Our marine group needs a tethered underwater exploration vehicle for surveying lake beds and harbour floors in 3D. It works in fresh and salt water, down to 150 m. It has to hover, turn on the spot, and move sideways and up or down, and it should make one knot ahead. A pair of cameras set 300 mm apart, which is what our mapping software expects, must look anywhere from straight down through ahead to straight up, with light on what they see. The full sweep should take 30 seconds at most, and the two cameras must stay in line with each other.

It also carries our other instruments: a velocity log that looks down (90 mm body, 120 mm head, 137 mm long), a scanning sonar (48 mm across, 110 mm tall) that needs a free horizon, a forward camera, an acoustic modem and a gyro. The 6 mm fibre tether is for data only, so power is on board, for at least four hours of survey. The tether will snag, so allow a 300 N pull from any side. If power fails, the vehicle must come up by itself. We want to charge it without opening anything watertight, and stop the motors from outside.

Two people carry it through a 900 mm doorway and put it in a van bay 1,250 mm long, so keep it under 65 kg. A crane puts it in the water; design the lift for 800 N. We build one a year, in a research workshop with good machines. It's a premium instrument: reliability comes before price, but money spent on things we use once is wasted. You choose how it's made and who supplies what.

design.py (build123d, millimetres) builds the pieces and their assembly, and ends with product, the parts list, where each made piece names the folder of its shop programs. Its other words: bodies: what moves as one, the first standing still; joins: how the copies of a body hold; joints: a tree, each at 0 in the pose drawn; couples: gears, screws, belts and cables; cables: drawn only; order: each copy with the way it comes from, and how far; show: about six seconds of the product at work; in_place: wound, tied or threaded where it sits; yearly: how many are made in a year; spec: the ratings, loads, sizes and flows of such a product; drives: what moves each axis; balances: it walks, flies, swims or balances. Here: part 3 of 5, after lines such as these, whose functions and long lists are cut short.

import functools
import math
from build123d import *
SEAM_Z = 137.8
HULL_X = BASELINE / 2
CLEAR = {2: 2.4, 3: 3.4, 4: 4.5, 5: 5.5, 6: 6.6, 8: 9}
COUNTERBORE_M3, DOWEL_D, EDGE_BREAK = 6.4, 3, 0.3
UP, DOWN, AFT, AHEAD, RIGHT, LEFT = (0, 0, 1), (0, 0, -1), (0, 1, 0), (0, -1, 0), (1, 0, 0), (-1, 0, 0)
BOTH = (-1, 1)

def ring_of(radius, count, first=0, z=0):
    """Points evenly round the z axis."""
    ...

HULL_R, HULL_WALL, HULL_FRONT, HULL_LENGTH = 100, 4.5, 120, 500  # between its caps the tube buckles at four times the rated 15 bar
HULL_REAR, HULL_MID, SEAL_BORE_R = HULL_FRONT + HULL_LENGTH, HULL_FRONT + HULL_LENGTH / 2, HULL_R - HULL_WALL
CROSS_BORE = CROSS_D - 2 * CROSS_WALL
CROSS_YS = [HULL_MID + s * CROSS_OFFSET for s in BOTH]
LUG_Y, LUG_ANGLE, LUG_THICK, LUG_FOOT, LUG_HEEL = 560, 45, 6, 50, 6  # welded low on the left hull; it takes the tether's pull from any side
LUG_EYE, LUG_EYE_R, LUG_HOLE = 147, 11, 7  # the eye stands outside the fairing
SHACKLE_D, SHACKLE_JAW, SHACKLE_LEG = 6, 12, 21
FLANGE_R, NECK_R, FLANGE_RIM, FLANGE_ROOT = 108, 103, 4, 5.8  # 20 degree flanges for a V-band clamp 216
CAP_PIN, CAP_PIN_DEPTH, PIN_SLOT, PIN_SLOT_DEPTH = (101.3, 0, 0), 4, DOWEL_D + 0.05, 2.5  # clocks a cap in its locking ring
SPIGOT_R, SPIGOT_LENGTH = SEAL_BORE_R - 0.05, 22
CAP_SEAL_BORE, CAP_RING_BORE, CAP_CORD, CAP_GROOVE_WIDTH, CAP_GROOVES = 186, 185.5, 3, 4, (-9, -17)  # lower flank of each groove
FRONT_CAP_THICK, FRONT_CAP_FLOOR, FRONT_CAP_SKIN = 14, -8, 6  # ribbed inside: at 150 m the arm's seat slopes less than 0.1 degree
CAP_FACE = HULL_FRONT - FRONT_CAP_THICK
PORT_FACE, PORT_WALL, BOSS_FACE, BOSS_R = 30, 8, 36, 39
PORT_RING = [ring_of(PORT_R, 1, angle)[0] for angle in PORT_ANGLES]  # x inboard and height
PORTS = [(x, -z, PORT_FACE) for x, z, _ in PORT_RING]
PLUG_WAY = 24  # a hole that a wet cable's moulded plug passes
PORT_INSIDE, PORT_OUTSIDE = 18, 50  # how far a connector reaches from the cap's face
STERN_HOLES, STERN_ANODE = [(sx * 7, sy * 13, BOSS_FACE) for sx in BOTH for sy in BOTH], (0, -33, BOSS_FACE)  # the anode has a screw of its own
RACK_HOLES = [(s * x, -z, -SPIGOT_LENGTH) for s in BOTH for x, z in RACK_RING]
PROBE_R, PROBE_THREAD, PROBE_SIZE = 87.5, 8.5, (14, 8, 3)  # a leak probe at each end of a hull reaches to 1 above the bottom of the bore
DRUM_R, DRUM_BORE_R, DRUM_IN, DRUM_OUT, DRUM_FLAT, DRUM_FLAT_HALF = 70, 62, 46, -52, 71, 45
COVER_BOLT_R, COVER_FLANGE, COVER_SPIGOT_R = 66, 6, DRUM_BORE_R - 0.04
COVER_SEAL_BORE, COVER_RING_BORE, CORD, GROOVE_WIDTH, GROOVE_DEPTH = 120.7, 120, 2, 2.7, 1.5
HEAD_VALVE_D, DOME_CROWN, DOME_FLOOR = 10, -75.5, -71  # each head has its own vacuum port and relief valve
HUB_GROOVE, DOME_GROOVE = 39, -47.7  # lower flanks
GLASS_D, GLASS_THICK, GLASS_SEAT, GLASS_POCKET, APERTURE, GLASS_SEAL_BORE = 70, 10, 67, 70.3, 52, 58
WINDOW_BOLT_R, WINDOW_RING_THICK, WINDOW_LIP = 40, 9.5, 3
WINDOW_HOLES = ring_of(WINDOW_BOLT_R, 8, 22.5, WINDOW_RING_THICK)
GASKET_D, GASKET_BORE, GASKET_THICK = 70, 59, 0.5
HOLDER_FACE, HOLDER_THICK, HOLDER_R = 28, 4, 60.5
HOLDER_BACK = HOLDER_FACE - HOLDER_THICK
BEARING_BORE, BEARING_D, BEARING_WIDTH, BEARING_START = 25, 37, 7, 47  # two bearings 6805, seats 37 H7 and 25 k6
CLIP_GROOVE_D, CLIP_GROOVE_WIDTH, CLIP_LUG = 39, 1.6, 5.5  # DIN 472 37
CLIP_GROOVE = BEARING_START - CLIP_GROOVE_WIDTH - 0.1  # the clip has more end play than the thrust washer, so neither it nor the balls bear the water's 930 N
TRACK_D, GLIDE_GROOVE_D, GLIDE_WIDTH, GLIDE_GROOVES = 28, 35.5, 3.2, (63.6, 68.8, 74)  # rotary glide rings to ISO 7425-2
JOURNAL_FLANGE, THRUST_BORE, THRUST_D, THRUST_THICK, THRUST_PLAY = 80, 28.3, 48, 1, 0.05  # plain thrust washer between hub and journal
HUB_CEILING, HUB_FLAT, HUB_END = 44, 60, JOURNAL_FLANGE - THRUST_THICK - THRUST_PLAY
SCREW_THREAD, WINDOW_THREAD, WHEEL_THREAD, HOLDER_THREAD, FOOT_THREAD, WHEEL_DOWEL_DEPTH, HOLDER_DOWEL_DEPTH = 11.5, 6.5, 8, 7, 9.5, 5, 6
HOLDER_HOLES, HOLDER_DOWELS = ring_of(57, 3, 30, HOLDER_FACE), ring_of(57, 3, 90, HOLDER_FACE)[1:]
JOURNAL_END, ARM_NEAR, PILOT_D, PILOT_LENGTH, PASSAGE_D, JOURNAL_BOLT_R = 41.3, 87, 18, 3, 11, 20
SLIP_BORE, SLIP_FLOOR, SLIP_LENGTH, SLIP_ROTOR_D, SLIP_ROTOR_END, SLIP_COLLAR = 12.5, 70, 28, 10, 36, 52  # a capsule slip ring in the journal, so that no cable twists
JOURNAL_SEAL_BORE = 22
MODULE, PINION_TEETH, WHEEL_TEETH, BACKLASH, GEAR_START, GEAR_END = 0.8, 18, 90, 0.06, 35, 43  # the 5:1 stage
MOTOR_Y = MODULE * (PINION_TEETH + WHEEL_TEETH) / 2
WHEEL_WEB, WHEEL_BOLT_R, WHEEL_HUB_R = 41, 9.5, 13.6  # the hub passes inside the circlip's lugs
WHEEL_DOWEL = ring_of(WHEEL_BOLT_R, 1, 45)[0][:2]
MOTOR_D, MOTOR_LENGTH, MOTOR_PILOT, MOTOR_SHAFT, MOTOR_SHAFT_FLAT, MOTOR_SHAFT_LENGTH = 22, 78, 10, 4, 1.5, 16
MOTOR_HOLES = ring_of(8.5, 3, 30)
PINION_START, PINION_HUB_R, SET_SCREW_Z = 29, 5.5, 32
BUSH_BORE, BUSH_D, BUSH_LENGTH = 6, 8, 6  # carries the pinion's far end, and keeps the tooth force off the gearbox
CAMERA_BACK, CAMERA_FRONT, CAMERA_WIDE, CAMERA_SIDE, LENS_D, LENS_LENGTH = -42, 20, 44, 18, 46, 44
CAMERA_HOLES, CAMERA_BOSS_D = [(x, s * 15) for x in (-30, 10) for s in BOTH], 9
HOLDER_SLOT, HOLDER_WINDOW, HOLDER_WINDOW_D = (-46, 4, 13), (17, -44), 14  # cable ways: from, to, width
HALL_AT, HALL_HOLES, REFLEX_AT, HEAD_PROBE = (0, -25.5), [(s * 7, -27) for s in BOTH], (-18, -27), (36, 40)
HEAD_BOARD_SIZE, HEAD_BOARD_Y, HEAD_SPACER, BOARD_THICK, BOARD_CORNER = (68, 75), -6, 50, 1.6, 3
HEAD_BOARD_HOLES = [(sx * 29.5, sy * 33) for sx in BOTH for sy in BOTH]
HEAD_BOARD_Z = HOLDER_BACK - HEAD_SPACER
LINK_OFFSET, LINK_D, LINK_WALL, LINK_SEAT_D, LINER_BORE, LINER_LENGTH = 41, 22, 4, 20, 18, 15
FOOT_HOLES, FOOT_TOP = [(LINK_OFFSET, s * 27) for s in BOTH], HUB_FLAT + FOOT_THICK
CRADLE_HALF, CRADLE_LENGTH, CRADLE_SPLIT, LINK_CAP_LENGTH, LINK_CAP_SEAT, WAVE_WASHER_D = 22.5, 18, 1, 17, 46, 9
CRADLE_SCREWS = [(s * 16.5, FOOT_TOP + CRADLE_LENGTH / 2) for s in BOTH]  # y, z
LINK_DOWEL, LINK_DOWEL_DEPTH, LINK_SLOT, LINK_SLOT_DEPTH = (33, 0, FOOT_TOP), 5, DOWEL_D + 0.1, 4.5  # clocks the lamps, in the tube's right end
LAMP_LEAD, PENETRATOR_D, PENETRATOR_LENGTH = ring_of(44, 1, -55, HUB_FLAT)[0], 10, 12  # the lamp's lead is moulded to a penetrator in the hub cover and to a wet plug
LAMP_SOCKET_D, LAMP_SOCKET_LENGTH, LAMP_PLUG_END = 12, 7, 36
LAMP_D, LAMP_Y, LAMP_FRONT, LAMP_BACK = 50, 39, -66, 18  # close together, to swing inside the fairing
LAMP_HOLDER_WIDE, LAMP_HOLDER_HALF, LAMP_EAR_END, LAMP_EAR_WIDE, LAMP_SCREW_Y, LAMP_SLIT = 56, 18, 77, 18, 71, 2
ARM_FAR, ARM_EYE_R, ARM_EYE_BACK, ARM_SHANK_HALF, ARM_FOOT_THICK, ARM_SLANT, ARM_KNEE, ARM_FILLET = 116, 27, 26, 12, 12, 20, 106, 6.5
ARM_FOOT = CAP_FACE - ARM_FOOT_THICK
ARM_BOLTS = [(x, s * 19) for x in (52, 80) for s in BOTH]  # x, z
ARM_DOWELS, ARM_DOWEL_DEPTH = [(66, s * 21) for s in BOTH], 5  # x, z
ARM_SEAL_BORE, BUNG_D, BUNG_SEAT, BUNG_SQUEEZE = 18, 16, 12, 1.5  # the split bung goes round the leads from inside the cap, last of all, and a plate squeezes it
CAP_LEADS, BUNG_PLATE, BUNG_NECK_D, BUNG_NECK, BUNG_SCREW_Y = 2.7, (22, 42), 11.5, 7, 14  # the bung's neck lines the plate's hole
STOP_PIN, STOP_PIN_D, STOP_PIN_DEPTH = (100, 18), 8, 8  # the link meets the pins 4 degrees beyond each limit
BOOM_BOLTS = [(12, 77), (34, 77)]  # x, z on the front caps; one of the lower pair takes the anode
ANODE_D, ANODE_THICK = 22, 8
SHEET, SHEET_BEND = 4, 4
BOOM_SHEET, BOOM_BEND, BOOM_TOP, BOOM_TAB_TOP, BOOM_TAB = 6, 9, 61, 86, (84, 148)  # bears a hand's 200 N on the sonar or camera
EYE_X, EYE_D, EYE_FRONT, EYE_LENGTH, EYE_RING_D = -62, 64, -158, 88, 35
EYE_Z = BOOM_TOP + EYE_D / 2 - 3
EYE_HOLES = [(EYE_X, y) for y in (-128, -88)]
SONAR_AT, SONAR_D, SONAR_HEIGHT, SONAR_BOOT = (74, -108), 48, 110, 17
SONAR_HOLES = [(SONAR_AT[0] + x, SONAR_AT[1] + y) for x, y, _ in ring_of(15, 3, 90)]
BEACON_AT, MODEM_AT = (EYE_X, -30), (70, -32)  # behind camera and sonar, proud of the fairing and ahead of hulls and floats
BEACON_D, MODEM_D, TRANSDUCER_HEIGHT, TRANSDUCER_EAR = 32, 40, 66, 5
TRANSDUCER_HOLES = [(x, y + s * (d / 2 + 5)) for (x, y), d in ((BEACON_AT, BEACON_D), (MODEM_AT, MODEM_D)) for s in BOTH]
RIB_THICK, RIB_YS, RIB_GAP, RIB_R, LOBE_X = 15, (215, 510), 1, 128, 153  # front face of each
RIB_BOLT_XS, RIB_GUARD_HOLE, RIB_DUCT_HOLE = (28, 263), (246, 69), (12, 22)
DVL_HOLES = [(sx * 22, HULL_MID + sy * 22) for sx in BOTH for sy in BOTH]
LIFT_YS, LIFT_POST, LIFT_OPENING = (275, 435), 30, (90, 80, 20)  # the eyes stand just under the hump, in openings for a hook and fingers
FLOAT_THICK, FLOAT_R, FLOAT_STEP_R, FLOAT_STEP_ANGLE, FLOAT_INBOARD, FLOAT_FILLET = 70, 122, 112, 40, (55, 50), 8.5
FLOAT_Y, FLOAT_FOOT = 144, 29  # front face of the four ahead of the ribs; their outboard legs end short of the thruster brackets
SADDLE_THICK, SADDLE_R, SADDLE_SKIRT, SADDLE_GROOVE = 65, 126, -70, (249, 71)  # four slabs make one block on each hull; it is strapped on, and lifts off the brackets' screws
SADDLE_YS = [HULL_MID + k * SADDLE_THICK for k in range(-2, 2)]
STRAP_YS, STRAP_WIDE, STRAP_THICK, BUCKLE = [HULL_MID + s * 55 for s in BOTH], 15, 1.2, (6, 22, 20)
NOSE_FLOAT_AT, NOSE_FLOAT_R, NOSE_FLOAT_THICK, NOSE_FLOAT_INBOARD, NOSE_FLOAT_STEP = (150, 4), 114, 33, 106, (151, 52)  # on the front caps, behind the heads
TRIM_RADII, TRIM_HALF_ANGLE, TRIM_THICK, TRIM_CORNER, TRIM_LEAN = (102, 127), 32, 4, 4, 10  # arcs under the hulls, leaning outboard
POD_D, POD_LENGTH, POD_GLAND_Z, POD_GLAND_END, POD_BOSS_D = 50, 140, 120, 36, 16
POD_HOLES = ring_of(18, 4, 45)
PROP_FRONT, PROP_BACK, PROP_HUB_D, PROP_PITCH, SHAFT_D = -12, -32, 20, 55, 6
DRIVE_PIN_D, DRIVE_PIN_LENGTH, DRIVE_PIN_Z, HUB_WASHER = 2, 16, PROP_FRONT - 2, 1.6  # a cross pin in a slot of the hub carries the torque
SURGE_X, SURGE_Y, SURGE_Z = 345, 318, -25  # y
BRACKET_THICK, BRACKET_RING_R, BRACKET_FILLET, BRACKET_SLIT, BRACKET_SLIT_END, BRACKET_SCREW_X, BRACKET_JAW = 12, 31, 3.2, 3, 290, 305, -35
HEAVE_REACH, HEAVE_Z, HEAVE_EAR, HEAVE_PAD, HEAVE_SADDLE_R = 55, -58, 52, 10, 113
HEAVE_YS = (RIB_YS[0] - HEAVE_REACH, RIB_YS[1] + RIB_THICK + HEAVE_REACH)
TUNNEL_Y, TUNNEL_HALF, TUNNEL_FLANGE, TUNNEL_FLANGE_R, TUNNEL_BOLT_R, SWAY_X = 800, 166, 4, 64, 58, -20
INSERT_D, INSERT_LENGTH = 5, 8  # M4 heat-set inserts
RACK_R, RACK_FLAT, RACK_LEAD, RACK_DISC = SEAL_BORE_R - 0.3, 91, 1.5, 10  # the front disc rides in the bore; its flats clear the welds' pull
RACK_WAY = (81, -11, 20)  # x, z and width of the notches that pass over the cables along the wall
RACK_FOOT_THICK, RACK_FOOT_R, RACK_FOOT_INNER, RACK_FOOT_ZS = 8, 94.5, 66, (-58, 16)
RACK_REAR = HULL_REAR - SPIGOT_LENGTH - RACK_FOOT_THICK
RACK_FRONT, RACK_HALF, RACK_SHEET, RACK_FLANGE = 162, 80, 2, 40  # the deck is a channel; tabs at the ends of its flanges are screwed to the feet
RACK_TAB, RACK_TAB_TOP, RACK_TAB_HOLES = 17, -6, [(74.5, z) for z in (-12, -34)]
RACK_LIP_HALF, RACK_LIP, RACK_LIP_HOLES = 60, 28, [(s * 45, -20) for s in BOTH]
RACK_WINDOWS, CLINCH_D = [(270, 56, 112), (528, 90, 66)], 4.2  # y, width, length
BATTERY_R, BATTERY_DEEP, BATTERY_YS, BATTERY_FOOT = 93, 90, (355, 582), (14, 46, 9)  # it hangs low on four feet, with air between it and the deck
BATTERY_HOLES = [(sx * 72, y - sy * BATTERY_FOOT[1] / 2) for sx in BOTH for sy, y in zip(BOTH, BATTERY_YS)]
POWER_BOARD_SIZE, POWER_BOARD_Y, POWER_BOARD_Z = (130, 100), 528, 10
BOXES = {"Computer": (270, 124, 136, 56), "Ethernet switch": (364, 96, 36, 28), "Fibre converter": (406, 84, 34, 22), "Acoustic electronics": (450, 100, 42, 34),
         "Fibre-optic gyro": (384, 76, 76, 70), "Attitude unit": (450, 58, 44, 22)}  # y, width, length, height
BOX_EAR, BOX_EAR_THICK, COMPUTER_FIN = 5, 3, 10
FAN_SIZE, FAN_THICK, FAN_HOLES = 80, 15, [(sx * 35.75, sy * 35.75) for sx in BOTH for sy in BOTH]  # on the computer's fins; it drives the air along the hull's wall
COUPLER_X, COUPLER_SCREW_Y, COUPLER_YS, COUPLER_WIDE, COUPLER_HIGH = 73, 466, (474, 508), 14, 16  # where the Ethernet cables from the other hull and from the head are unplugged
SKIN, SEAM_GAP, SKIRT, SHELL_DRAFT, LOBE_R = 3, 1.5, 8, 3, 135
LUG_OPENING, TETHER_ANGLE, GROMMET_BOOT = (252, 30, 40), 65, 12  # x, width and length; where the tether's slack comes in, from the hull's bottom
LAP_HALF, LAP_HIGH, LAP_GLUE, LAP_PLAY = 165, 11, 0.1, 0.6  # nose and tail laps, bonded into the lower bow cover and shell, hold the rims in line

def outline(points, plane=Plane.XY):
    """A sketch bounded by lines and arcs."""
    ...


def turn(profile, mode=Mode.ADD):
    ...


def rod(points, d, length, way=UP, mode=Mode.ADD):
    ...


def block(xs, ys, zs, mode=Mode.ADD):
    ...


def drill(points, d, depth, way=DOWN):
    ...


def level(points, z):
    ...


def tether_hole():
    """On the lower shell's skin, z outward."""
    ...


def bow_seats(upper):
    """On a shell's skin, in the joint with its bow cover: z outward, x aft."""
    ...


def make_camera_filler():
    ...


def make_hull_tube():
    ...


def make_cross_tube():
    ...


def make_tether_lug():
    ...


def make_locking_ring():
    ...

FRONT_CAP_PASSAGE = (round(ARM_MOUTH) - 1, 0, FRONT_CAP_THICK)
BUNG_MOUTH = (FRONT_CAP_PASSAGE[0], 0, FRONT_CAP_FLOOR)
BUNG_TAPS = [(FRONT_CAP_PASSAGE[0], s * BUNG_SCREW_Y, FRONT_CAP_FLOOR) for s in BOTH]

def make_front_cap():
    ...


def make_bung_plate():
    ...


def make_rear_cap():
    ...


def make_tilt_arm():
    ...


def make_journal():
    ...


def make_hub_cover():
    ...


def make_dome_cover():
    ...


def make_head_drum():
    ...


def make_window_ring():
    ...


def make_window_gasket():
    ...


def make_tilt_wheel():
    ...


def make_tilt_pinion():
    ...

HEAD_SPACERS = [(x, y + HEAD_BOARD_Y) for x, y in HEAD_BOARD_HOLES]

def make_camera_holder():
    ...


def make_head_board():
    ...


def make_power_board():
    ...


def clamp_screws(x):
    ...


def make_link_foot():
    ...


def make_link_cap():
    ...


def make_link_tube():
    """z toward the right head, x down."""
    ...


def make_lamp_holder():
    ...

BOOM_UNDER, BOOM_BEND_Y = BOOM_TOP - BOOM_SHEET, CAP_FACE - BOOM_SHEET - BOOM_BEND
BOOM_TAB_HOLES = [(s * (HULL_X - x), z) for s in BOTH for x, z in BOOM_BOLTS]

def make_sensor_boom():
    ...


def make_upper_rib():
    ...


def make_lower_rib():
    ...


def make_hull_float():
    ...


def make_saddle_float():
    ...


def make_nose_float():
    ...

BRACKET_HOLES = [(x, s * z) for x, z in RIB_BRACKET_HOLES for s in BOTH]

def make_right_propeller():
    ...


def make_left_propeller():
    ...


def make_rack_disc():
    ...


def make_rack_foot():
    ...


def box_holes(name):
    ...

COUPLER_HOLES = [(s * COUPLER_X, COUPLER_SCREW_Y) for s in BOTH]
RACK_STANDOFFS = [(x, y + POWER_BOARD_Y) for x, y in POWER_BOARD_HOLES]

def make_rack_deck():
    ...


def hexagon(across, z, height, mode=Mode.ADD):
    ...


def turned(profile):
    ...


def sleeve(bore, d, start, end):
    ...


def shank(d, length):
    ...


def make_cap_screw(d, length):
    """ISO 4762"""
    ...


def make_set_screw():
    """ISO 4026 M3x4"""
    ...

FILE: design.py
@functools.cache
def make_nut(d, across, high, collar=0):
    with BuildPart() as part:
        hexagon(across, 0, high)
        if collar:
            rod([(0, 0, high)], 0.9 * across, collar)
        drill([(0, 0, 0)], d, high + collar, UP)
    return part.part


def make_dowel(d, length):
    """ISO 2338"""
    lead = d / 10
    return turned([(0, 0), (d / 2 - lead, 0), (d / 2, lead), (d / 2, length - lead), (d / 2 - lead, length), (0, length)])


def make_grooved_pin(d, length, grooved):
    """ISO 8745: three ridges, raised by its grooves, bite into a drilled hole."""
    with BuildPart() as part:
        add(make_dowel(d, length))
        rod(ring_of(d / 2 - 0.42, 3, 0, d / 10), 1, grooved - d / 10)
    return part.part


def make_o_ring(bore, cord):
    with BuildPart() as part:
        Torus((bore + cord) / 2, cord / 2)
    return part.part


def make_bearing_ring(inner):
    a, b = (BEARING_BORE / 2, 14.4) if inner else (BEARING_D / 2, 14.7)
    lead = 0.3 if inner else -0.3
    return turned([(b, 0), (a + lead, 0), (a, 0.3), (a, BEARING_WIDTH - 0.3), (a + lead, BEARING_WIDTH), (b, BEARING_WIDTH)])


def make_circlip():
    with BuildPart() as part:
        add(sleeve(33.4, CLIP_GROOVE_D, 0, 1.5))
        rod([p for s in BOTH for p in ring_of((CLIP_GROOVE_D - CLIP_LUG) / 2 - 0.05, 1, s * 19)], CLIP_LUG - 0.1, 1.5)
        block((10, 25), (-3, 3), (0, 2), Mode.SUBTRACT)
    return part.part


def make_potting(bore, length, cables, cable_d):
    """Poured round the cables in their bore, and bonded to both."""
    with BuildPart() as part:
        rod([(0, 0, 0)], bore - 0.04, length)
        drill(level(cables, 0), cable_d + 0.04, length, UP)
    return part.part


def make_bung():
    """Slit to its two holes, so that it goes round the cables; at its free length."""
    r, neck = BUNG_D / 2, BUNG_NECK_D / 2
    with BuildPart() as part:
        turn([(0, -BUNG_NECK), (neck, -BUNG_NECK), (neck, -BUNG_SQUEEZE), (r, -BUNG_SQUEEZE), (r, BUNG_SEAT - 2), (r - 1, BUNG_SEAT), (0, BUNG_SEAT)])
        drill([(0, s * CAP_LEADS, BUNG_SEAT) for s in BOTH], 4, BUNG_SEAT + BUNG_NECK)
    return part.part


def make_clinch_nut():
    return turned([(1.5, -0.9), (CLINCH_D / 2, -0.9), (CLINCH_D / 2, 0), (3.15, 0), (3.15, 1.5), (1.5, 1.5)])


def make_liner():
    with BuildPart() as part:
        add(sleeve(LINER_BORE, LINK_SEAT_D, -LINER_LENGTH / 2, LINER_LENGTH / 2))
        block((-CRADLE_SPLIT / 2, CRADLE_SPLIT / 2), (0, LINK_SEAT_D), (-LINER_LENGTH, LINER_LENGTH), Mode.SUBTRACT)
    return part.part


def make_penetrator():
    """M10, its face seal under the hexagon."""
    with BuildPart() as part:
        turn(shank(PENETRATOR_D, PENETRATOR_LENGTH) + [(PENETRATOR_D / 2, 6), (2.5, PENETRATOR_LENGTH), (0, PENETRATOR_LENGTH)])
        hexagon(16, 0, 6)
    return part.part


def make_lamp_plug():
    r, mouth = LAMP_SOCKET_D / 2, LAMP_BACK - LAMP_SOCKET_LENGTH
    return turned([(0, LAMP_BACK), (r, LAMP_BACK), (r, mouth), (r + 2, mouth), (r + 2, LAMP_BACK + 5), (r - 1, LAMP_BACK + 6), (r - 1, LAMP_PLUG_END - 6), (2.5, LAMP_PLUG_END), (0, LAMP_PLUG_END)])


def make_strap():
    """Round a saddle float and its hull, as x and height; the buckle lies on the float's inboard face."""
    def on_float(x=None, z=None):
        return (x, math.sqrt(SADDLE_R ** 2 - (x - LOBE_X) ** 2)) if z is None else (LOBE_X + math.sqrt(SADDLE_R ** 2 - z ** 2), z)

    def onto_hull(point, way):
        x, z = point[0] - HULL_X, point[1]
        angle = math.atan2(z, x) + way * math.acos(HULL_R / math.hypot(x, z))
        return HULL_X + HULL_R * math.cos(angle), HULL_R * math.sin(angle)

    shoulder, skirt, (thick, long, wide) = on_float(x=FLOAT_INBOARD[0]), on_float(z=SADDLE_SKIRT), BUCKLE
    bundle = outline([FLOAT_INBOARD, shoulder, (*on_float(x=LOBE_X), SADDLE_R), (*skirt, SADDLE_R), onto_hull(skirt, -1), (*onto_hull(FLOAT_INBOARD, 1), HULL_R)])
    with BuildPart() as part:
        with BuildSketch():
            add(bundle)
            offset(amount=STRAP_THICK)
            add(bundle, mode=Mode.SUBTRACT)
        extrude(amount=STRAP_WIDE / 2, both=True)
        with Locations((shoulder[0], (shoulder[1] + FLOAT_INBOARD[1]) / 2)):
            Box(thick, long, wide, align=(Align.MAX, Align.CENTER, Align.CENTER))
    return part.part


def make_shackle():
    """About its pin, the bow toward x."""
    r = (SHACKLE_JAW + SHACKLE_D) / 2
    with BuildPart() as part:
        with BuildSketch(Plane.YZ.offset(SHACKLE_LEG)):
            with Locations((0, r)):
                Circle(SHACKLE_D / 2 - 0.1)
        revolve(axis=Axis((SHACKLE_LEG, 0, 0), AFT), revolution_arc=180)
        rod([(0, 0, s * r) for s in BOTH], SHACKLE_D - 0.2, SHACKLE_LEG, RIGHT)
        rod([(0, 0, s * r - SHACKLE_D / 2) for s in BOTH], 2 * SHACKLE_D, SHACKLE_D)
        drill([(0, 0, 2 * r)], SHACKLE_D, 4 * r)
    return part.part


def make_shackle_pin():
    with BuildPart() as part:
        turn(shank(SHACKLE_D, SHACKLE_JAW + 2 * SHACKLE_D) + [(5, 0), (5, 2), (0, 2)])
        block((-4.5, 4.5), (-1.5, 1.5), (2, 10))
        drill([(0, -2, 6.5)], 2.5, 4, AFT)
    return part.part


def make_tether_grommet():
    """Slit, with a lip inside and a boot outside."""
    r, back = PLUG_WAY / 2, -SKIN - 0.7
    return turned([(3, back - 2.5), (r - 1, back - 2.5), (r + 1, back), (r, back), (r, 0), (r + 3, 0), (r + 3, 2), (7, 4), (4.5, GROMMET_BOOT), (3, GROMMET_BOOT)])


def make_slip_ring():
    with BuildPart() as part:
        rod([(0, 0, SLIP_FLOOR)], SLIP_BORE - 0.08, SLIP_LENGTH, DOWN)
        drill([(0, 0, SLIP_COLLAR)], SLIP_ROTOR_D + 0.1, SLIP_LENGTH)
        drill([(0, 0, SLIP_COLLAR + 0.05)], SLIP_ROTOR_D + 1.1, 2.1)
    return part.part


def make_slip_rotor():
    with BuildPart() as part:
        rod([(0, 0, SLIP_ROTOR_END)], SLIP_ROTOR_D, SLIP_COLLAR - SLIP_ROTOR_END)
        rod([(0, 0, SLIP_COLLAR)], SLIP_ROTOR_D + 1, 2, DOWN)
    return part.part


def make_head_valve():
    """M10 x 1, its face seal under the hexagon."""
    with BuildPart() as part:
        turn([(0, -12), (HEAD_VALVE_D / 2, -12), (HEAD_VALVE_D / 2, 5), (6.5, 5), (6.5, 13), (5.5, 14), (0, 14)])
        hexagon(16, 0, 5)
    return part.part


def make_grommet():
    """A flange on one side, a lip with a lead-in on the other."""
    r, half = HOLDER_WINDOW_D / 2, HOLDER_THICK / 2
    return turned([(r - 2.5, half + 1), (r - 0.3, half + 1), (r + 0.3, half), (r, half), (r, -half), (r + 1.5, -half), (r + 1.5, -half - 1), (r - 2.5, -half - 1)])


def make_clamp():
    """V-band for 216 mm flanges, with its toggle latch."""
    slope = (FLANGE_ROOT - FLANGE_RIM) / (FLANGE_R - NECK_R)
    lip, floor = FLANGE_RIM + 4 * slope, FLANGE_RIM - slope
    half = [(FLANGE_R + 1, floor), (FLANGE_R - 4, lip), (FLANGE_R - 4, lip + 1.3), (FLANGE_R + 1.5, floor + 1.4), (FLANGE_R + 1.5, 7), (FLANGE_R + 2.3, 7)]
    with BuildPart() as part:
        turn(half + [(r, -z) for r, z in half[::-1]])
        for start, sweep_angle, low, high, wide in ((-11, 4, 2, 8, 14), (7, 4, 2, 8, 14), (-8, 16, 4, 7, 3), (-4, 15, 7, 8.6, 12)):
            section = outline([(FLANGE_R + r, z * wide / 2) for r, z in ((low, -1), (high, -1), (high, 1), (low, 1))], Plane.XZ.rotated((0, 0, start)))
            revolve(section, Axis.Z, sweep_angle)
    return part.part


def make_gear_motor():
    with BuildPart() as part:
        r = MOTOR_D / 2
        turn([(MOTOR_SHAFT / 2 + 0.05, 2), (MOTOR_PILOT / 2 - 0.02, 2), (MOTOR_PILOT / 2 - 0.02, 0), (r, 0), (r, -44), (r - 0.5, -44), (r - 0.5, -71), (r, -71), (r, -MOTOR_LENGTH),
              (0, -MOTOR_LENGTH), (0, -6), (MOTOR_SHAFT / 2 + 0.05, -6)])
        drill(MOTOR_HOLES, 2, 5)
    return part.part


def make_motor_shaft():
    with BuildPart() as part:
        rod([(0, 0, -5.9)], MOTOR_SHAFT, MOTOR_SHAFT_LENGTH + 5.9)
        block((-MOTOR_SHAFT, -MOTOR_SHAFT_FLAT), (-3, 3), (4, MOTOR_SHAFT_LENGTH), Mode.SUBTRACT)
    return part.part


def make_box(size, holes=(), hole_d=0, depth=0, corner=2):
    """A plain housing on z = 0, with tapped holes in that face."""
    with BuildPart() as part:
        with BuildSketch():
            RectangleRounded(*size[:2], corner)
        extrude(amount=size[2])
        if holes:
            drill(level(holes, 0), hole_d, depth, UP)
    return part.part


def make_camera():
    with BuildPart() as part:
        block((CAMERA_BACK, CAMERA_FRONT), (-CAMERA_WIDE / 2, CAMERA_WIDE / 2), (-CAMERA_SIDE, CAMERA_SIDE))
        fillet(part.edges().filter_by(Axis.X), 2)
        block((CAMERA_BACK - 10, CAMERA_BACK), (0, 12), (-8, 8))
        drill([(CAMERA_FRONT, 0, 0)], 25.4, 6, LEFT)  # C-mount
        drill(level(CAMERA_HOLES, CAMERA_SIDE), 3, 7)
    return part.part


def make_lens():
    r = LENS_D / 2
    return turned([(0, -4), (12.7, -4), (12.7, 0), (17, 0), (19, 6), (19, 16), (r - 2, 16), (r - 2, 28), (r, 31), (r, LENS_LENGTH), (r - 3, LENS_LENGTH), (r - 5, LENS_LENGTH - 4), (0, LENS_LENGTH - 1, -60)])


def make_spacer():
    with BuildPart() as part:
        hexagon(5.5, -HEAD_SPACER, HEAD_SPACER)
        rod([(0, 0, 0)], 3, HOLDER_THICK)
        drill([(0, 0, -HEAD_SPACER)], 3, 8, UP)
    return part.part


def make_lamp():
    r = LAMP_D / 2
    return turned([(0, LAMP_FRONT + 6), (r - 4, LAMP_FRONT + 6), (r - 4, LAMP_FRONT + 2), (r - 6, LAMP_FRONT + 2), (r - 5, LAMP_FRONT), (r - 1, LAMP_FRONT), (r, LAMP_FRONT + 1), (r, LAMP_BACK - 30), (r - 3, LAMP_BACK - 27), (r - 3, LAMP_BACK - 14),
                   (LAMP_SOCKET_D / 2, LAMP_BACK - 10), (LAMP_SOCKET_D / 2, LAMP_BACK), (0, LAMP_BACK)])


def make_lamp_face():
    with BuildPart() as part:
        rod([(0, 0, LAMP_FRONT + 2)], LAMP_D - 8, 4)
        rod(ring_of(14, 8, 0, LAMP_FRONT + 1) + ring_of(5.5, 3, 0, LAMP_FRONT + 1), 5, 1)
    return part.part


def make_pod():
    r = POD_D / 2
    with BuildPart() as part:
        turn([(4, -4), (POD_BOSS_D / 2, -4), (POD_BOSS_D / 2, 0), (r - 0.5, 0), (r, 0.5), (r, 20), (r - 0.5, 20.5), (r, 21), (r, 96), (r - 0.5, 96.5), (r, 97), (r, POD_LENGTH - 16),
              (r - 14, POD_LENGTH - 1, -16), (0, POD_LENGTH, -62), (0, 20), (4, 20)])
        rod([(0, 0, POD_GLAND_Z)], 9, POD_GLAND_END, AHEAD)
        drill(POD_HOLES, 3, 8, UP)
    return part.part


def make_pod_shaft():
    with BuildPart() as part:
        turn([(0, 19.9), (3.95, 19.9), (3.95, PROP_FRONT + HUB_WASHER), (SHAFT_D / 2, PROP_FRONT + HUB_WASHER), (SHAFT_D / 2, PROP_BACK + 1), (2.5, PROP_BACK + 1), (2.5, PROP_BACK - 8), (0, PROP_BACK - 8)])
        drill([(0, -SHAFT_D, DRIVE_PIN_Z)], DRIVE_PIN_D - 0.02, 2 * SHAFT_D, AFT)
    return part.part


def make_port_fitting(kind):
    """1/2-20 UNF, its face seal under the hexagon."""
    tops = {"connector": [(8, 8), (8, 15), (11, 15), (11, 37), (7, 39), (4.5, PORT_OUTSIDE), (0, PORT_OUTSIDE)],
            "valve": [(7, 8), (7, 14), (9, 14), (9, 24), (8, 25), (0, 25)],
            "sensor": [(9, 8), (9, 40), (4, 44), (0, 44)],
            "switch": [(8, 8), (8, 26), (10, 26), (10, 36), (0, 36)],
            "plug": [(8, 8), (8, 10), (0, 10)]}
    with BuildPart() as part:
        turn([(0, -PORT_INSIDE), (6.35, -PORT_INSIDE), (6.35, 8), *tops[kind]])
        hexagon(19, 0, 8)
    return part.part


def make_tether_grip():
    with BuildPart() as part:
        turn([(0, -12), (6, -12), (6, 5), (8, 5), (8, 18), (5, 32), (0, 32)])
        hexagon(17, 0, 5)
        drill([(0, 0, 32)], 6.4, 44)
    return part.part


def make_battery():
    with BuildPart() as part:
        block((-RACK_HALF, RACK_HALF), BATTERY_YS, (-BATTERY_DEEP, -RACK_SHEET))
        rod([(0, 0, 0)], 2 * BATTERY_R, HULL_REAR, AFT, Mode.INTERSECT)
        wide, long, high = BATTERY_FOOT
        block([s * (RACK_HALF - wide) for s in BOTH], BATTERY_YS, (-RACK_SHEET - high, 0), Mode.SUBTRACT)
        block((-RACK_HALF, RACK_HALF), (BATTERY_YS[0] + long, BATTERY_YS[1] - long), (-RACK_SHEET - high, 0), Mode.SUBTRACT)
        drill(level(BATTERY_HOLES, -RACK_SHEET), 4, 9)
    return part.part


def make_electronics(name):
    y, wide, long, high = BOXES[name]
    with BuildPart() as part:
        with BuildSketch():
            with Locations((0, y)):
                if "gyro" in name:
                    Circle(wide / 2)
                else:
                    RectangleRounded(wide, long, 3)
        extrude(amount=high)
        block((-wide / 2 - 2 * BOX_EAR, wide / 2 + 2 * BOX_EAR), (y - 8, y + 8), (0, BOX_EAR_THICK))
        drill(level(box_holes(name), 0), CLEAR[3], BOX_EAR_THICK, UP)
        if name == "Computer":
            for k in (-5, *range(-3, 4), 5):
                block((k * 10 - 3, k * 10 + 3), (y - long, y + long), (high - COMPUTER_FIN, high), Mode.SUBTRACT)
            drill([(x, y + aft, high) for x, aft in FAN_HOLES], 3, 8)
    return part.part


def make_fan():
    with BuildPart() as part:
        with BuildSketch():
            RectangleRounded(FAN_SIZE, FAN_SIZE, 4)
            Circle(FAN_SIZE / 2 - 2, mode=Mode.SUBTRACT)
        extrude(amount=FAN_THICK)
        drill(level(FAN_HOLES, FAN_THICK), CLEAR[3], FAN_THICK)
        rod([(0, 0, 0)], 30, FAN_THICK - 1)
        block((1 - FAN_SIZE / 2, FAN_SIZE / 2 - 1), (-2, 2), (0, 2))
        with Locations(*[Rot(0, 0, 360 * k / 7) * Pos(24, 0, 8) * Rot(30, 0, 0) for k in range(7)]):
            Box(24, 12, 1)
    return part.part


def make_coupler():
    with BuildPart() as part:
        across = (-COUPLER_WIDE / 2, COUPLER_WIDE / 2)
        block(across, COUPLER_YS, (0, COUPLER_HIGH))
        block(across, (COUPLER_SCREW_Y - BOX_EAR, COUPLER_YS[0]), (0, BOX_EAR_THICK))
        drill([(0, COUPLER_SCREW_Y, 0)], CLEAR[3], BOX_EAR_THICK, UP)
    return part.part


def make_velocity_log():
    with BuildPart() as part:
        turn([(0, 0), (44, 0), (45, -1), (45, -98), (58, -102), (60, -104), (60, -120), (14, -137), (0, -137)])
        for x, y, _ in ring_of(1, 4, 45):
            rod([(34 * x, 34 * y, -126)], 34, 5, (0.36 * x, 0.36 * y, -1))
        drill([(x, y - HULL_MID, 0) for x, y in DVL_HOLES], 5, 12)
    return part.part


def make_transducer(d):
    with BuildPart() as part:
        turn([(0, 0), (d / 2, 0), (d / 2, 30), (d / 2 - 2, 32), (d / 2 - 2, TRANSDUCER_HEIGHT - 8), (d / 2 - 10, TRANSDUCER_HEIGHT, -8), (0, TRANSDUCER_HEIGHT)])
        with BuildSketch():
            SlotCenterToCenter(d + 10, 10, rotation=90)
        extrude(amount=TRANSDUCER_EAR)
        drill([(0, s * (d / 2 + 5), 0) for s in BOTH], CLEAR[4], TRANSDUCER_EAR, UP)
    return part.part


def make_eye_post():
    with BuildPart() as part:
        hexagon(17, 0, LIFT_POST)
        rod([(0, 0, 0)], 8, 15, DOWN)
        drill([(0, 0, LIFT_POST)], 8, 16)
    return part.part


def make_lifting_eye():
    """DIN 580 M8"""
    with BuildPart() as part:
        turn(shank(8, 13) + [(10, 0), (10, 3), (7, 7), (0, 7)])
        with Locations(Pos(0, 0, 18) * Rot(0, 90, 0)):
            Torus(14, 4)
    return part.part


def make_sonar():
    r, shoulder = SONAR_D / 2, SONAR_HEIGHT - SONAR_BOOT
    with BuildPart() as part:
        turn([(0, 0), (r, 0), (r, shoulder - 4), (r - 2, shoulder), (0, shoulder)])
        rod([(0, 0, shoulder - 24)], 6, r + 1, AHEAD)
        drill([(x - SONAR_AT[0], y - SONAR_AT[1], 0) for x, y in SONAR_HOLES], 4, 8, UP)
    return part.part


def make_sonar_boot():
    r, shoulder = SONAR_D / 2 - 2.5, SONAR_HEIGHT - SONAR_BOOT
    return turned([(0, shoulder), (r, shoulder), (r, SONAR_HEIGHT - 2), (r - 2, SONAR_HEIGHT, -2), (0, SONAR_HEIGHT)])


def make_front_camera():
    """z forward from its face, y up."""
    r, flat = EYE_D / 2, BOOM_TOP - EYE_Z
    with BuildPart() as part:
        turn([(0, -EYE_LENGTH), (r - 2, -EYE_LENGTH), (r, 2 - EYE_LENGTH), (r, -4), (r - 4, 0, -4), (EYE_RING_D / 2, 0), (EYE_RING_D / 2, -4), (0, -4)])
        block((-r, r), (-EYE_D, flat), (-EYE_LENGTH, 0), Mode.SUBTRACT)
        drill([(0, flat, EYE_FRONT - y) for _, y in EYE_HOLES], 4, 8, AFT)
    return part.part


def make_front_camera_glass():
    r = EYE_RING_D / 2 - 4
    return turned([(0, -4), (r, -4), (r, -1), (0, 1.5, -38)])


# ---------------------------------------------------------------- places
VEHICLE = Pos(0, 0, SEAM_Z)
FORWARD, AFTWARD, OVER = Rot(90, 0, 0), Rot(-90, 0, 0), Rot(0, 180, 0)
HULLS = [VEHICLE * Pos(s * HULL_X, 0, 0) for s in BOTH]
SIDES = [HULLS[0], HULLS[1] * OVER]  # x inboard
HEADS = [HULLS[0] * Rot(0, 90, 0), HULLS[1] * Rot(0, 0, 180) * Rot(0, 90, 0)]
FRONT_CAPS = [side * Pos(0, HULL_FRONT, 0) * FORWARD for side in SIDES]
REAR_CAPS = [hull * Pos(0, HULL_REAR, 0) * AFTWARD for hull in HULLS]
MOTORS = [head * Pos(0, MOTOR_Y, 0) for head in HEADS]
WINDOWS = [head * Pos(DRUM_FLAT, 0, 0) * Rot(0, 90, 0) for head in HEADS]
HEAD_BOARDS = [head * Pos(0, HEAD_BOARD_Y, HEAD_BOARD_Z) * OVER for head in HEADS]
LINK = VEHICLE * Pos(0, 0, -LINK_OFFSET)
RIBS = [VEHICLE * half * Pos(0, y + RIB_THICK / 2, 0) * FORWARD for half in (OVER, Pos()) for y in RIB_YS]
SURGE = [VEHICLE * Pos(s * SURGE_X, SURGE_Y, SURGE_Z) * FORWARD for s in BOTH]
HEAVE = [VEHICLE * Pos(0, y, HEAVE_Z) * Rot(0, 0, turn_by) for y, turn_by in zip(HEAVE_YS, (0, 180))]
SWAY = VEHICLE * Pos(-SWAY_X, TUNNEL_Y, 0) * Rot(0, -90, 0)
PODS = [SURGE[0] * Rot(0, 0, 90), SURGE[1] * Rot(0, 0, -90), HEAVE[0] * Rot(0, 0, 180), HEAVE[1], SWAY]
THRUSTERS = ["left surge", "right surge", "front heave", "rear heave", "sway"]
BRACKETS = [VEHICLE * Pos(0, RIB_YS[0] - BRACKET_THICK / 2, 0) * Rot(0, 0, turn_by) * FORWARD for turn_by in (180, 0)]
STERNS = [HULLS[0] * OVER, HULLS[1]]
MOUTHS = [VEHICLE * Pos(s * (TUNNEL_HALF + SHEET), TUNNEL_Y, 0) * Rot(0, s * 90, 0) for s in BOTH]
FRONT_CAMERA = VEHICLE * Pos(EYE_X, EYE_FRONT, EYE_Z) * FORWARD
SHELLS = [VEHICLE, VEHICLE * OVER]
LEFT_BOXES, RIGHT_BOXES = list(BOXES)[:4], ["Computer", *list(BOXES)[4:]]
CONNECTOR_PORTS, KEY_PORT, SENSOR_PORT, VALVE_PORT, SIGNAL_PORT = (0, 3, 5, 6, 8), 1, 2, 4, 7  # counted from inboard over the top
PROBES = ([head * Pos(*HEAD_PROBE, HOLDER_BACK) * OVER * Rot(0, 0, 42) for head in HEADS]
          + [hull * Plane((0, y, -PROBE_R), UP, way).location for y, way in ((RACK_FRONT, AFT), (HULL_REAR - SPIGOT_LENGTH, AHEAD)) for hull in HULLS])
RACK_FEET = [hull * Pos(0, RACK_REAR + RACK_FOOT_THICK / 2, 0) * Rot(0, 0, turn_by) * FORWARD for hull in HULLS for turn_by in (180, 0)]
FLOATS = [VEHICLE * Pos(0, FLOAT_Y + FLOAT_THICK / 2, 0) * half * Rot(0, 0, turn_by) * FORWARD for half in (Pos(), Rot(180, 0, 0)) for turn_by in (180, 0)]
SADDLES = [VEHICLE * Pos(0, y + SADDLE_THICK / 2, 0) * Rot(0, 0, turn_by) * FORWARD for y in SADDLE_YS for turn_by in (180, 0)]
STRAPS = [VEHICLE * Pos(0, y, 0) * Rot(0, 0, turn_by) * FORWARD for y in STRAP_YS for turn_by in (180, 0)]
NOSE_FLOATS = [VEHICLE * Pos(0, CAP_FACE - 0.1 - NOSE_FLOAT_THICK / 2, 0) * Rot(0, 0, turn_by) * FORWARD for turn_by in (180, 0)]
FANS = [hull * Pos(0, BOXES["Computer"][0], BOXES["Computer"][3]) for hull in HULLS]
COUPLERS = [hull * Pos(x, 0, 0) for hull in HULLS for x, _ in COUPLER_HOLES]
BOX_HOLES = [[p for name in names for p in box_holes(name)] for names in (LEFT_BOXES, RIGHT_BOXES)]
TRIM_SEATS = [hull * Pos(0, y, 0) * Rot(0, -s * TRIM_LEAN, 0) * Plane((0, 0, 0), DOWN, way).location
              for y, way in ((RIB_YS[0] + RIB_THICK, AFT), (RIB_YS[1], AHEAD)) for hull, s in zip(HULLS, BOTH)]
ANODES = ([hull * Pos(-s * BOOM_BOLTS[0][0], CAP_FACE, -BOOM_BOLTS[0][1]) * FORWARD for hull, s in zip(HULLS, BOTH)]
          + [cap * Pos(*STERN_ANODE) for cap in REAR_CAPS])
LUG = HULLS[0] * Pos(0, LUG_Y, 0) * Rot(0, LUG_ANGLE, 0) * Plane((0, 0, 0), AFT, LEFT).location
SHACKLE = LUG * Pos((LUG_HOLE - SHACKLE_D) / 2, LUG_EYE, 0)
TETHER_GROMMET = SHELLS[1] * tether_hole().location
BOW_SEATS = [half * seat.location for half, upper in zip(SHELLS, (True, False)) for seat in bow_seats(upper)]
BOW_TABS = [seat * Pos(0, 0, -SKIN - LAP_GLUE) for seat in BOW_SEATS]
CROSS_LEAD_Z = RACK_WAY[1]


def facing(point, way):
    return Plane(origin=point, z_dir=way).location


def spread(frames, points, way, shape):
    """Copies at the points of each frame, their z along way."""
    return [frame * facing(p, way) * shape for frame in frames for p in points]


def on_axis(frames, heights, shape):
    return [frame * Pos(0, 0, z) * shape for frame in frames for z in heights]


def port(side, k, y=HULL_REAR + PORT_FACE):
    """A port of a rear cap, from the hull's axis."""
    return (-BOTH[side] * PORT_RING[k][0], y, PORT_RING[k][1])


def seal_seat(point, way):
    """Where an O-ring lies in its face groove."""
    return tuple(Vector(point) - Vector(way) * (GROOVE_DEPTH / 2))


if __name__ == "__main__":
    m5_washer, m5_nut, m4_nut = sleeve(5.3, 10, 0, 1), make_nut(5, 8, 4.7, 1.5), make_nut(4, 7, 3.2, 1.8)
    insert = sleeve(4, INSERT_D, -INSERT_LENGTH, 0)
    connector, port_nut = make_port_fitting("connector"), make_nut(12.7, 19, 6)
    right_propeller, left_propeller = make_right_propeller(), make_left_propeller()
    outer_bolts = [(s * RIB_BOLT_XS[1], y + RIB_THICK / 2) for y in RIB_YS for s in BOTH]
    bracket_bolts = [(s * x, RIB_YS[0] + RIB_THICK + SHEET, z) for s in BOTH for x, z in BRACKET_HOLES]
    guard_bolts = [(s * RIB_GUARD_HOLE[0], RIB_YS[1], -RIB_GUARD_HOLE[1]) for s in BOTH]
    assembly = Compound(children=[
        *[side * Pos(0, HULL_MID, 0) * AFTWARD * tube for tube in [make_hull_tube()] for side in SIDES],  # Hull tube
        *[VEHICLE * Pos(0, y, 0) * Rot(0, 90, 0) * tube for tube in [make_cross_tube()] for y in CROSS_YS],  # Cross tube
        LUG * make_tether_lug(),  # Tether lug-1
        *[VEHICLE * Pos(-10, y, 0) * Rot(0, 90, 0) * seal for seal in [make_potting(CROSS_BORE, 20, [(-CROSS_LEAD_Z, 0)], 5)] for y in CROSS_YS],  # Cross tube seal
        *[hull * Pos(0, y, 0) * way * ring for ring in [make_locking_ring()] for y, way in ((HULL_FRONT, AFTWARD), (HULL_REAR, FORWARD)) for hull in HULLS],  # Locking ring
        *on_axis(FRONT_CAPS, [0], make_front_cap()),  # Front cap
        *on_axis(REAR_CAPS, [0], make_rear_cap()),  # Rear cap
        *spread(FRONT_CAPS + REAR_CAPS, level([CAP_PIN], CAP_PIN_DEPTH), DOWN, make_dowel(DOWEL_D, 6)),  # Cap pin
        *on_axis(FRONT_CAPS + REAR_CAPS, [z + CAP_GROOVE_WIDTH / 2 for z in CAP_GROOVES], make_o_ring(CAP_RING_BORE, CAP_CORD)),  # Cap O-ring
        *[hull * Pos(0, y, 0) * FORWARD * Rot(0, 0, latch) * clamp for clamp in [make_clamp()] for y in (HULL_FRONT, HULL_REAR) for hull, latch in zip(HULLS, (50, 130))],  # Cap clamp
        *[cap * Pos(BUNG_MOUTH) * bung for bung in [make_bung()] for cap in FRONT_CAPS],  # Head passage seal
        *[cap * Pos(BUNG_MOUTH) * plate for plate in [make_bung_plate()] for cap in FRONT_CAPS],  # Bung plate

        *spread(FRONT_CAPS, level(BUNG_TAPS, FRONT_CAP_FLOOR - SHEET), DOWN, make_cap_screw(4, 12)),  # Bung screw
        *spread(FRONT_CAPS, [seal_seat(FRONT_CAP_PASSAGE, UP)], UP, make_o_ring(ARM_SEAL_BORE, CORD)),  # Arm O-ring
        *on_axis(ANODES, [0], sleeve(CLEAR[5], ANODE_D, 0, ANODE_THICK)),  # Anode
        *on_axis(ANODES, [ANODE_THICK], make_cap_screw(5, 16)),  # Anode screw
        *on_axis(NOSE_FLOATS, [0], make_nose_float()),  # Nose float

        *on_axis(SIDES, [0], make_tilt_arm()),  # Tilt arm
        *spread(SIDES, [(x, ARM_FOOT, z) for x, z in ARM_BOLTS], AHEAD, make_cap_screw(5, 20)),  # Arm screw
        *spread(FRONT_CAPS, level(ARM_DOWELS, FRONT_CAP_THICK - ARM_DOWEL_DEPTH), UP, make_dowel(DOWEL_D, 10)),  # Arm dowel
        *[side * facing((*STOP_PIN, s * (ARM_EYE_R - STOP_PIN_DEPTH)), (0, 0, s)) * pin for pin in [make_grooved_pin(STOP_PIN_D, 24, 12)] for side in SIDES for s in BOTH],  # Stop pin
        *on_axis(HEADS, [ARM_NEAR + GROOVE_DEPTH / 2], make_o_ring(JOURNAL_SEAL_BORE, CORD)),  # Journal O-ring
        *on_axis(HEADS, [0], make_journal()),  # Journal
        *spread(HEADS, ring_of(JOURNAL_BOLT_R, 4, 45, ARM_FAR), UP, make_cap_screw(4, 35)),  # Journal screw
        *on_axis(HEADS, [JOURNAL_FLANGE], sleeve(THRUST_BORE, THRUST_D, -THRUST_THICK, 0)),  # Thrust washer
        *on_axis(HEADS, [BEARING_START + BEARING_WIDTH, BEARING_START], make_bearing_ring(True)),  # Bearing inner ring
        *on_axis(HEADS, [BEARING_START + BEARING_WIDTH, BEARING_START], make_bearing_ring(False)),  # Bearing outer ring
        *on_axis(HEADS, [CLIP_GROOVE], make_circlip()),  # Circlip
        *on_axis(HEADS, GLIDE_GROOVES, sleeve(TRACK_D, GLIDE_GROOVE_D + 0.9, 0.35, GLIDE_WIDTH - 0.35)),  # Glide ring
        *on_axis(HEADS, [0], make_tilt_wheel()),  # Tilt wheel
        *spread(HEADS, [(*WHEEL_DOWEL, JOURNAL_END - WHEEL_DOWEL_DEPTH)], UP, make_dowel(DOWEL_D, 10)),  # Wheel dowel
        *spread(HEADS, ring_of(WHEEL_BOLT_R, 4, 0, GEAR_START + 3), DOWN, make_cap_screw(3, 10)),  # Wheel screw
        *on_axis(HEADS, [0], make_slip_ring()),  # Slip ring
        *on_axis(HEADS, [0], make_slip_rotor()),  # Slip ring rotor
        *on_axis(HEADS, [GEAR_START], sleeve(40, 52, -2.5, 0)),  # Encoder ring
        *on_axis(HEADS, [GEAR_START], sleeve(58, 69, -0.5, 0)),  # Code ring
        *on_axis(HEADS, [0], make_hub_cover()),  # Hub cover
        *on_axis(MOTORS, [HUB_CEILING], sleeve(BUSH_BORE, BUSH_D + 0.06, 0, BUSH_LENGTH)),  # Pinion bush
        *on_axis(HEADS, [0], make_head_drum()),  # Head drum
        *on_axis(HEADS, [0], make_dome_cover()),  # Dome cover
        *spread(HEADS, [(0, 0, DOME_CROWN)], DOWN, make_head_valve()),  # Head valve
        *on_axis(HEADS, [DOME_FLOOR], make_nut(HEAD_VALVE_D, 16, 5)),  # Head valve nut
        *on_axis(HEADS, [z + GROOVE_WIDTH / 2 for z in (HUB_GROOVE, DOME_GROOVE)], make_o_ring(COVER_RING_BORE, CORD)),  # Cover O-ring
        *spread(HEADS, ring_of(COVER_BOLT_R, 6, 30, DRUM_IN + COVER_FLANGE), UP, make_cap_screw(4, 16)),  # Hub cover screw
        *spread(HEADS, ring_of(COVER_BOLT_R, 6, 30, DRUM_OUT - COVER_FLANGE), DOWN, make_cap_screw(4, 16)),  # Dome cover screw
        *on_axis(WINDOWS, [GLASS_SEAT - DRUM_FLAT - GROOVE_DEPTH / 2], make_o_ring(GLASS_SEAL_BORE, CORD)),  # Window O-ring
        *on_axis(WINDOWS, [GLASS_SEAT - DRUM_FLAT + 0.08], turned([(0, 0), (GLASS_D / 2, 0), (GLASS_D / 2, GLASS_THICK), (0, GLASS_THICK)])),  # Window
        *on_axis(WINDOWS, [WINDOW_RING_THICK - WINDOW_LIP - GASKET_THICK + 0.04], make_window_gasket()),  # Window gasket
        *on_axis(WINDOWS, [0], make_window_ring()),  # Window ring
        *spread(WINDOWS, level(WINDOW_HOLES, WINDOW_RING_THICK - WINDOW_LIP), UP, make_cap_screw(3, 12)),  # Window screw
        *on_axis(HEADS, [0], make_camera_holder()),  # Camera holder
        *spread(HEADS, [(*HOLDER_WINDOW, HOLDER_FACE - HOLDER_THICK / 2)], UP, make_grommet()),  # Grommet
        *spread(HEADS, level(HOLDER_DOWELS, HOLDER_BACK), UP, make_dowel(DOWEL_D, 10)),  # Holder dowel
        *spread(HEADS, level(HOLDER_HOLES, HOLDER_BACK), DOWN, make_cap_screw(3, 10)),  # Holder screw
        *on_axis(MOTORS, [HOLDER_BACK], make_gear_motor()),  # Tilt gear motor
        *on_axis([m * Rot(0, 0, -90) for m in MOTORS], [HOLDER_BACK], make_motor_shaft()),  # Tilt motor shaft
        *spread(MOTORS, level(MOTOR_HOLES, HOLDER_FACE), UP, make_cap_screw(2, 8)),  # Motor screw
        *on_axis([m * Rot(0, 0, -90) for m in MOTORS], [0], make_tilt_pinion()),  # Tilt pinion
        *spread(MOTORS, [(0, PINION_HUB_R, SET_SCREW_Z)], AFT, make_set_screw()),  # Pinion screw
        *[head * Pos(*HALL_AT, HOLDER_FACE) * reader for reader in [make_box((22, 13, 3.5), [(x, y - HALL_AT[1]) for x, y in HALL_HOLES], 2, 3, 1)] for head in HEADS],  # Hall encoder
        *spread(HEADS, level(HALL_HOLES, HOLDER_BACK), DOWN, make_cap_screw(2, 6)),  # Encoder screw
        *[head * Pos(*REFLEX_AT, HOLDER_FACE) * reader for reader in [make_box((8, 8, 5), corner=1)] for head in HEADS],  # Reflective encoder
        *on_axis(HEADS, [0], make_camera()),  # Camera
        *spread(HEADS, level(CAMERA_HOLES, HOLDER_FACE), UP, make_cap_screw(3, 16)),  # Camera screw
        *spread(HEADS, [(CAMERA_FRONT, 0, 0)], RIGHT, make_lens()),  # Lens
        *spread(HEADS, level(HEAD_SPACERS, HOLDER_BACK), UP, make_spacer()),  # Board spacer
        *on_axis(HEAD_BOARDS, [0], make_head_board()),  # Head board
        *spread(HEAD_BOARDS, level(HEAD_BOARD_HOLES, BOARD_THICK), UP, make_cap_screw(3, 6)),  # Head board screw
        *on_axis(PROBES, [0], make_box(PROBE_SIZE, [(0, 0)], CLEAR[3], PROBE_SIZE[2], 1)),  # Leak probe
        *on_axis(PROBES[:2], [PROBE_SIZE[2]], make_cap_screw(3, 6)),  # Probe screw
        *on_axis(PROBES[2:], [PROBE_SIZE[2]], make_cap_screw(3, 10)),  # Rack probe screw

        *spread(HEADS, [LAMP_LEAD], UP, make_penetrator()),  # Lamp penetrator
        *on_axis(HEADS, [0], make_link_foot()),  # Link foot
        HEADS[1] * Pos(LINK_DOWEL) * Pos(0, 0, -LINK_DOWEL_DEPTH) * make_dowel(DOWEL_D, 10),  # Link dowel-1
        *spread(HEADS, level(FOOT_HOLES, FOOT_TOP), UP, make_cap_screw(4, 16)),  # Foot screw
        LINK * Rot(0, 90, 0) * make_link_tube(),  # Link tube-1
        HEADS[0] * Pos(LINK_OFFSET, 0, CRADLE_SCREWS[0][1] + 0.5) * make_liner(),  # Link liner-1
        *on_axis(HEADS, [0], make_link_cap()),  # Link cap
        *spread(HEADS[:1], clamp_screws(LINK_CAP_SEAT), RIGHT, sleeve(4.3, WAVE_WASHER_D, 0, 0.5)),  # Link washer
        *[head * facing(p, RIGHT) * make_cap_screw(4, 16) for head, washer in zip(HEADS, (0.5, 0)) for p in clamp_screws(LINK_CAP_SEAT + washer)],  # Link screw
        LINK * make_lamp_holder(),  # Lamp holder-1
        LINK * Pos(0, 0, LAMP_HOLDER_HALF) * make_cap_screw(4, 35),  # Lamp holder screw-1
        *spread([LINK], [(LAMP_EAR_WIDE / 2, s * LAMP_SCREW_Y, 0) for s in BOTH], RIGHT, make_cap_screw(4, 16)),  # Lamp screw
        *spread([VEHICLE], [(0, s * LAMP_Y, 0) for s in BOTH], UP, make_lamp()),  # Lamp
        *spread([VEHICLE], [(0, s * LAMP_Y, 0) for s in BOTH], UP, make_lamp_face()),  # Lamp LED face
        *spread([VEHICLE], [(0, s * LAMP_Y, 0) for s in BOTH], UP, make_lamp_plug()),  # Lamp plug

        VEHICLE * make_sensor_boom(),  # Sensor boom-1
        *spread([VEHICLE], [(x, CAP_FACE - BOOM_SHEET, z) for x, z in BOOM_TAB_HOLES], AHEAD, m5_washer),  # Boom washer
        *spread([VEHICLE], [(x, CAP_FACE - BOOM_SHEET - 1, z) for x, z in BOOM_TAB_HOLES], AHEAD, make_cap_screw(5, 16)),  # Boom screw
        VEHICLE * Pos(*SONAR_AT, BOOM_TOP) * make_sonar(),  # Sonar-1
        VEHICLE * Pos(*SONAR_AT, BOOM_TOP) * make_sonar_boot(),  # Sonar boot-1
        *spread([VEHICLE], level(SONAR_HOLES, BOOM_UNDER), DOWN, make_cap_screw(4, 12)),  # Sonar screw
        VEHICLE * Pos(*BEACON_AT, BOOM_TOP) * make_transducer(BEACON_D),  # Baseline transducer-1
        VEHICLE * Pos(*MODEM_AT, BOOM_TOP) * make_transducer(MODEM_D),  # Acoustic modem-1
        *spread([VEHICLE], level(TRANSDUCER_HOLES, BOOM_TOP + TRANSDUCER_EAR), UP, make_cap_screw(4, 10)),  # Transducer screw
        VEHICLE * make_camera_filler(),  # Camera filler-1
        FRONT_CAMERA * make_front_camera(),  # Front camera-1
        FRONT_CAMERA * sleeve(EYE_RING_D - 8, EYE_RING_D, -4, 0.5),  # Front camera ring-1
        FRONT_CAMERA * make_front_camera_glass(),  # Front camera glass-1
        *spread([VEHICLE], level(EYE_HOLES, BOOM_UNDER), DOWN, make_cap_screw(4, 12)),  # Front camera screw

        *[hull * facing(port(side, k), AFT) * connector for side, hull in enumerate(HULLS) for k in CONNECTOR_PORTS],  # Connector
        *[hull * facing(port(side, KEY_PORT), AFT) * connector for side, hull in enumerate(HULLS)],  # Key connector
        HULLS[0] * facing(port(0, SIGNAL_PORT), AFT) * connector,  # Fibre connector-1
        HULLS[1] * facing(port(1, SIGNAL_PORT), AFT) * make_port_fitting("plug"),  # Blanking plug-1
        *[hull * facing(port(side, VALVE_PORT), AFT) * valve for valve in [make_port_fitting("valve")] for side, hull in enumerate(HULLS)],  # Vacuum valve
        HULLS[0] * facing(port(0, SENSOR_PORT), AFT) * make_port_fitting("switch"),  # Stop switch-1
        HULLS[1] * facing(port(1, SENSOR_PORT), AFT) * make_port_fitting("sensor"),  # Pressure sensor-1
        *spread(REAR_CAPS, level(PORTS, PORT_FACE - PORT_WALL), DOWN, port_nut),  # Port nut
        *on_axis(RACK_FEET, [0], make_rack_foot()),  # Rack foot
        *[hull * Pos(0, RACK_FRONT, 0) * FORWARD * disc for disc in [make_rack_disc()] for hull in HULLS],  # Rack disc
        *on_axis(HULLS, [0], make_rack_deck()),  # Rack deck
        *spread(HULLS, [(x, RACK_FRONT - RACK_DISC, z) for x, z in RACK_LIP_HOLES], AHEAD, make_cap_screw(4, 20)),  # Deck screw
        *spread(HULLS, [(x, RACK_FRONT + RACK_SHEET, z) for x, z in RACK_LIP_HOLES], AFT, m4_nut),  # Deck nut
        *spread(HULLS, [(s * x, RACK_REAR - RACK_SHEET, z) for s in BOTH for x, z in RACK_TAB_HOLES], AHEAD, make_cap_screw(4, 10)),  # Tab screw
        *[hull * facing(p, DOWN) * nut for nut in [make_clinch_nut()] for hull, holes in zip(HULLS, BOX_HOLES) for p in level(holes + COUPLER_HOLES, -RACK_SHEET)],  # Clinch nut
        *spread(REAR_CAPS, level(RACK_HOLES, -SPIGOT_LENGTH - RACK_FOOT_THICK), DOWN, make_cap_screw(4, 16)),  # Rack screw
        *on_axis(HULLS, [0], make_battery()),  # Battery
        *spread(HULLS, level(BATTERY_HOLES, 0), UP, make_cap_screw(4, 10)),  # Battery screw
        *spread(HULLS, level(RACK_STANDOFFS, -RACK_SHEET), UP, sleeve(3, CLINCH_D, 0, POWER_BOARD_Z + RACK_SHEET)),  # Standoff
        *on_axis([hull * Pos(0, POWER_BOARD_Y, 0) for hull in HULLS], [POWER_BOARD_Z], make_power_board()),  # Power board
        *spread(HULLS, level(RACK_STANDOFFS, POWER_BOARD_Z + BOARD_THICK), UP, make_cap_screw(3, 6)),  # Power board screw
        *on_axis(HULLS, [0], make_electronics("Computer")),  # Computer
        *on_axis(FANS, [0], make_fan()),  # Fan
        *spread(FANS, level(FAN_HOLES, FAN_THICK), UP, make_cap_screw(3, 20)),  # Fan screw
        *on_axis(COUPLERS, [0], make_coupler()),  # Link coupler
        *spread(COUPLERS, [(0, COUPLER_SCREW_Y, BOX_EAR_THICK)], UP, make_cap_screw(3, 8)),  # Coupler screw
        HULLS[0] * make_electronics("Ethernet switch"),  # Ethernet switch-1
        HULLS[0] * make_electronics("Fibre converter"),  # Fibre converter-1
        HULLS[0] * make_electronics("Acoustic electronics"),  # Acoustic electronics-1
        HULLS[1] * make_electronics("Fibre-optic gyro"),  # Fibre-optic gyro-1
        HULLS[1] * make_electronics("Attitude unit"),  # Attitude unit-1
        *[hull * Pos(*p, BOX_EAR_THICK) * make_cap_screw(3, 8) for hull, holes in zip(HULLS, BOX_HOLES) for p in holes],  # Box screw

        *on_axis(RIBS[:2], [0], make_lower_rib()),  # Lower rib
        *on_axis(RIBS[2:], [0], make_upper_rib()),  # Upper rib
        *on_axis(FLOATS, [0], make_hull_float()),  # Hull float
        *on_axis(SADDLES, [0], make_saddle_float()),  # Saddle float
        *on_axis(STRAPS, [0], make_strap()),  # Float strap
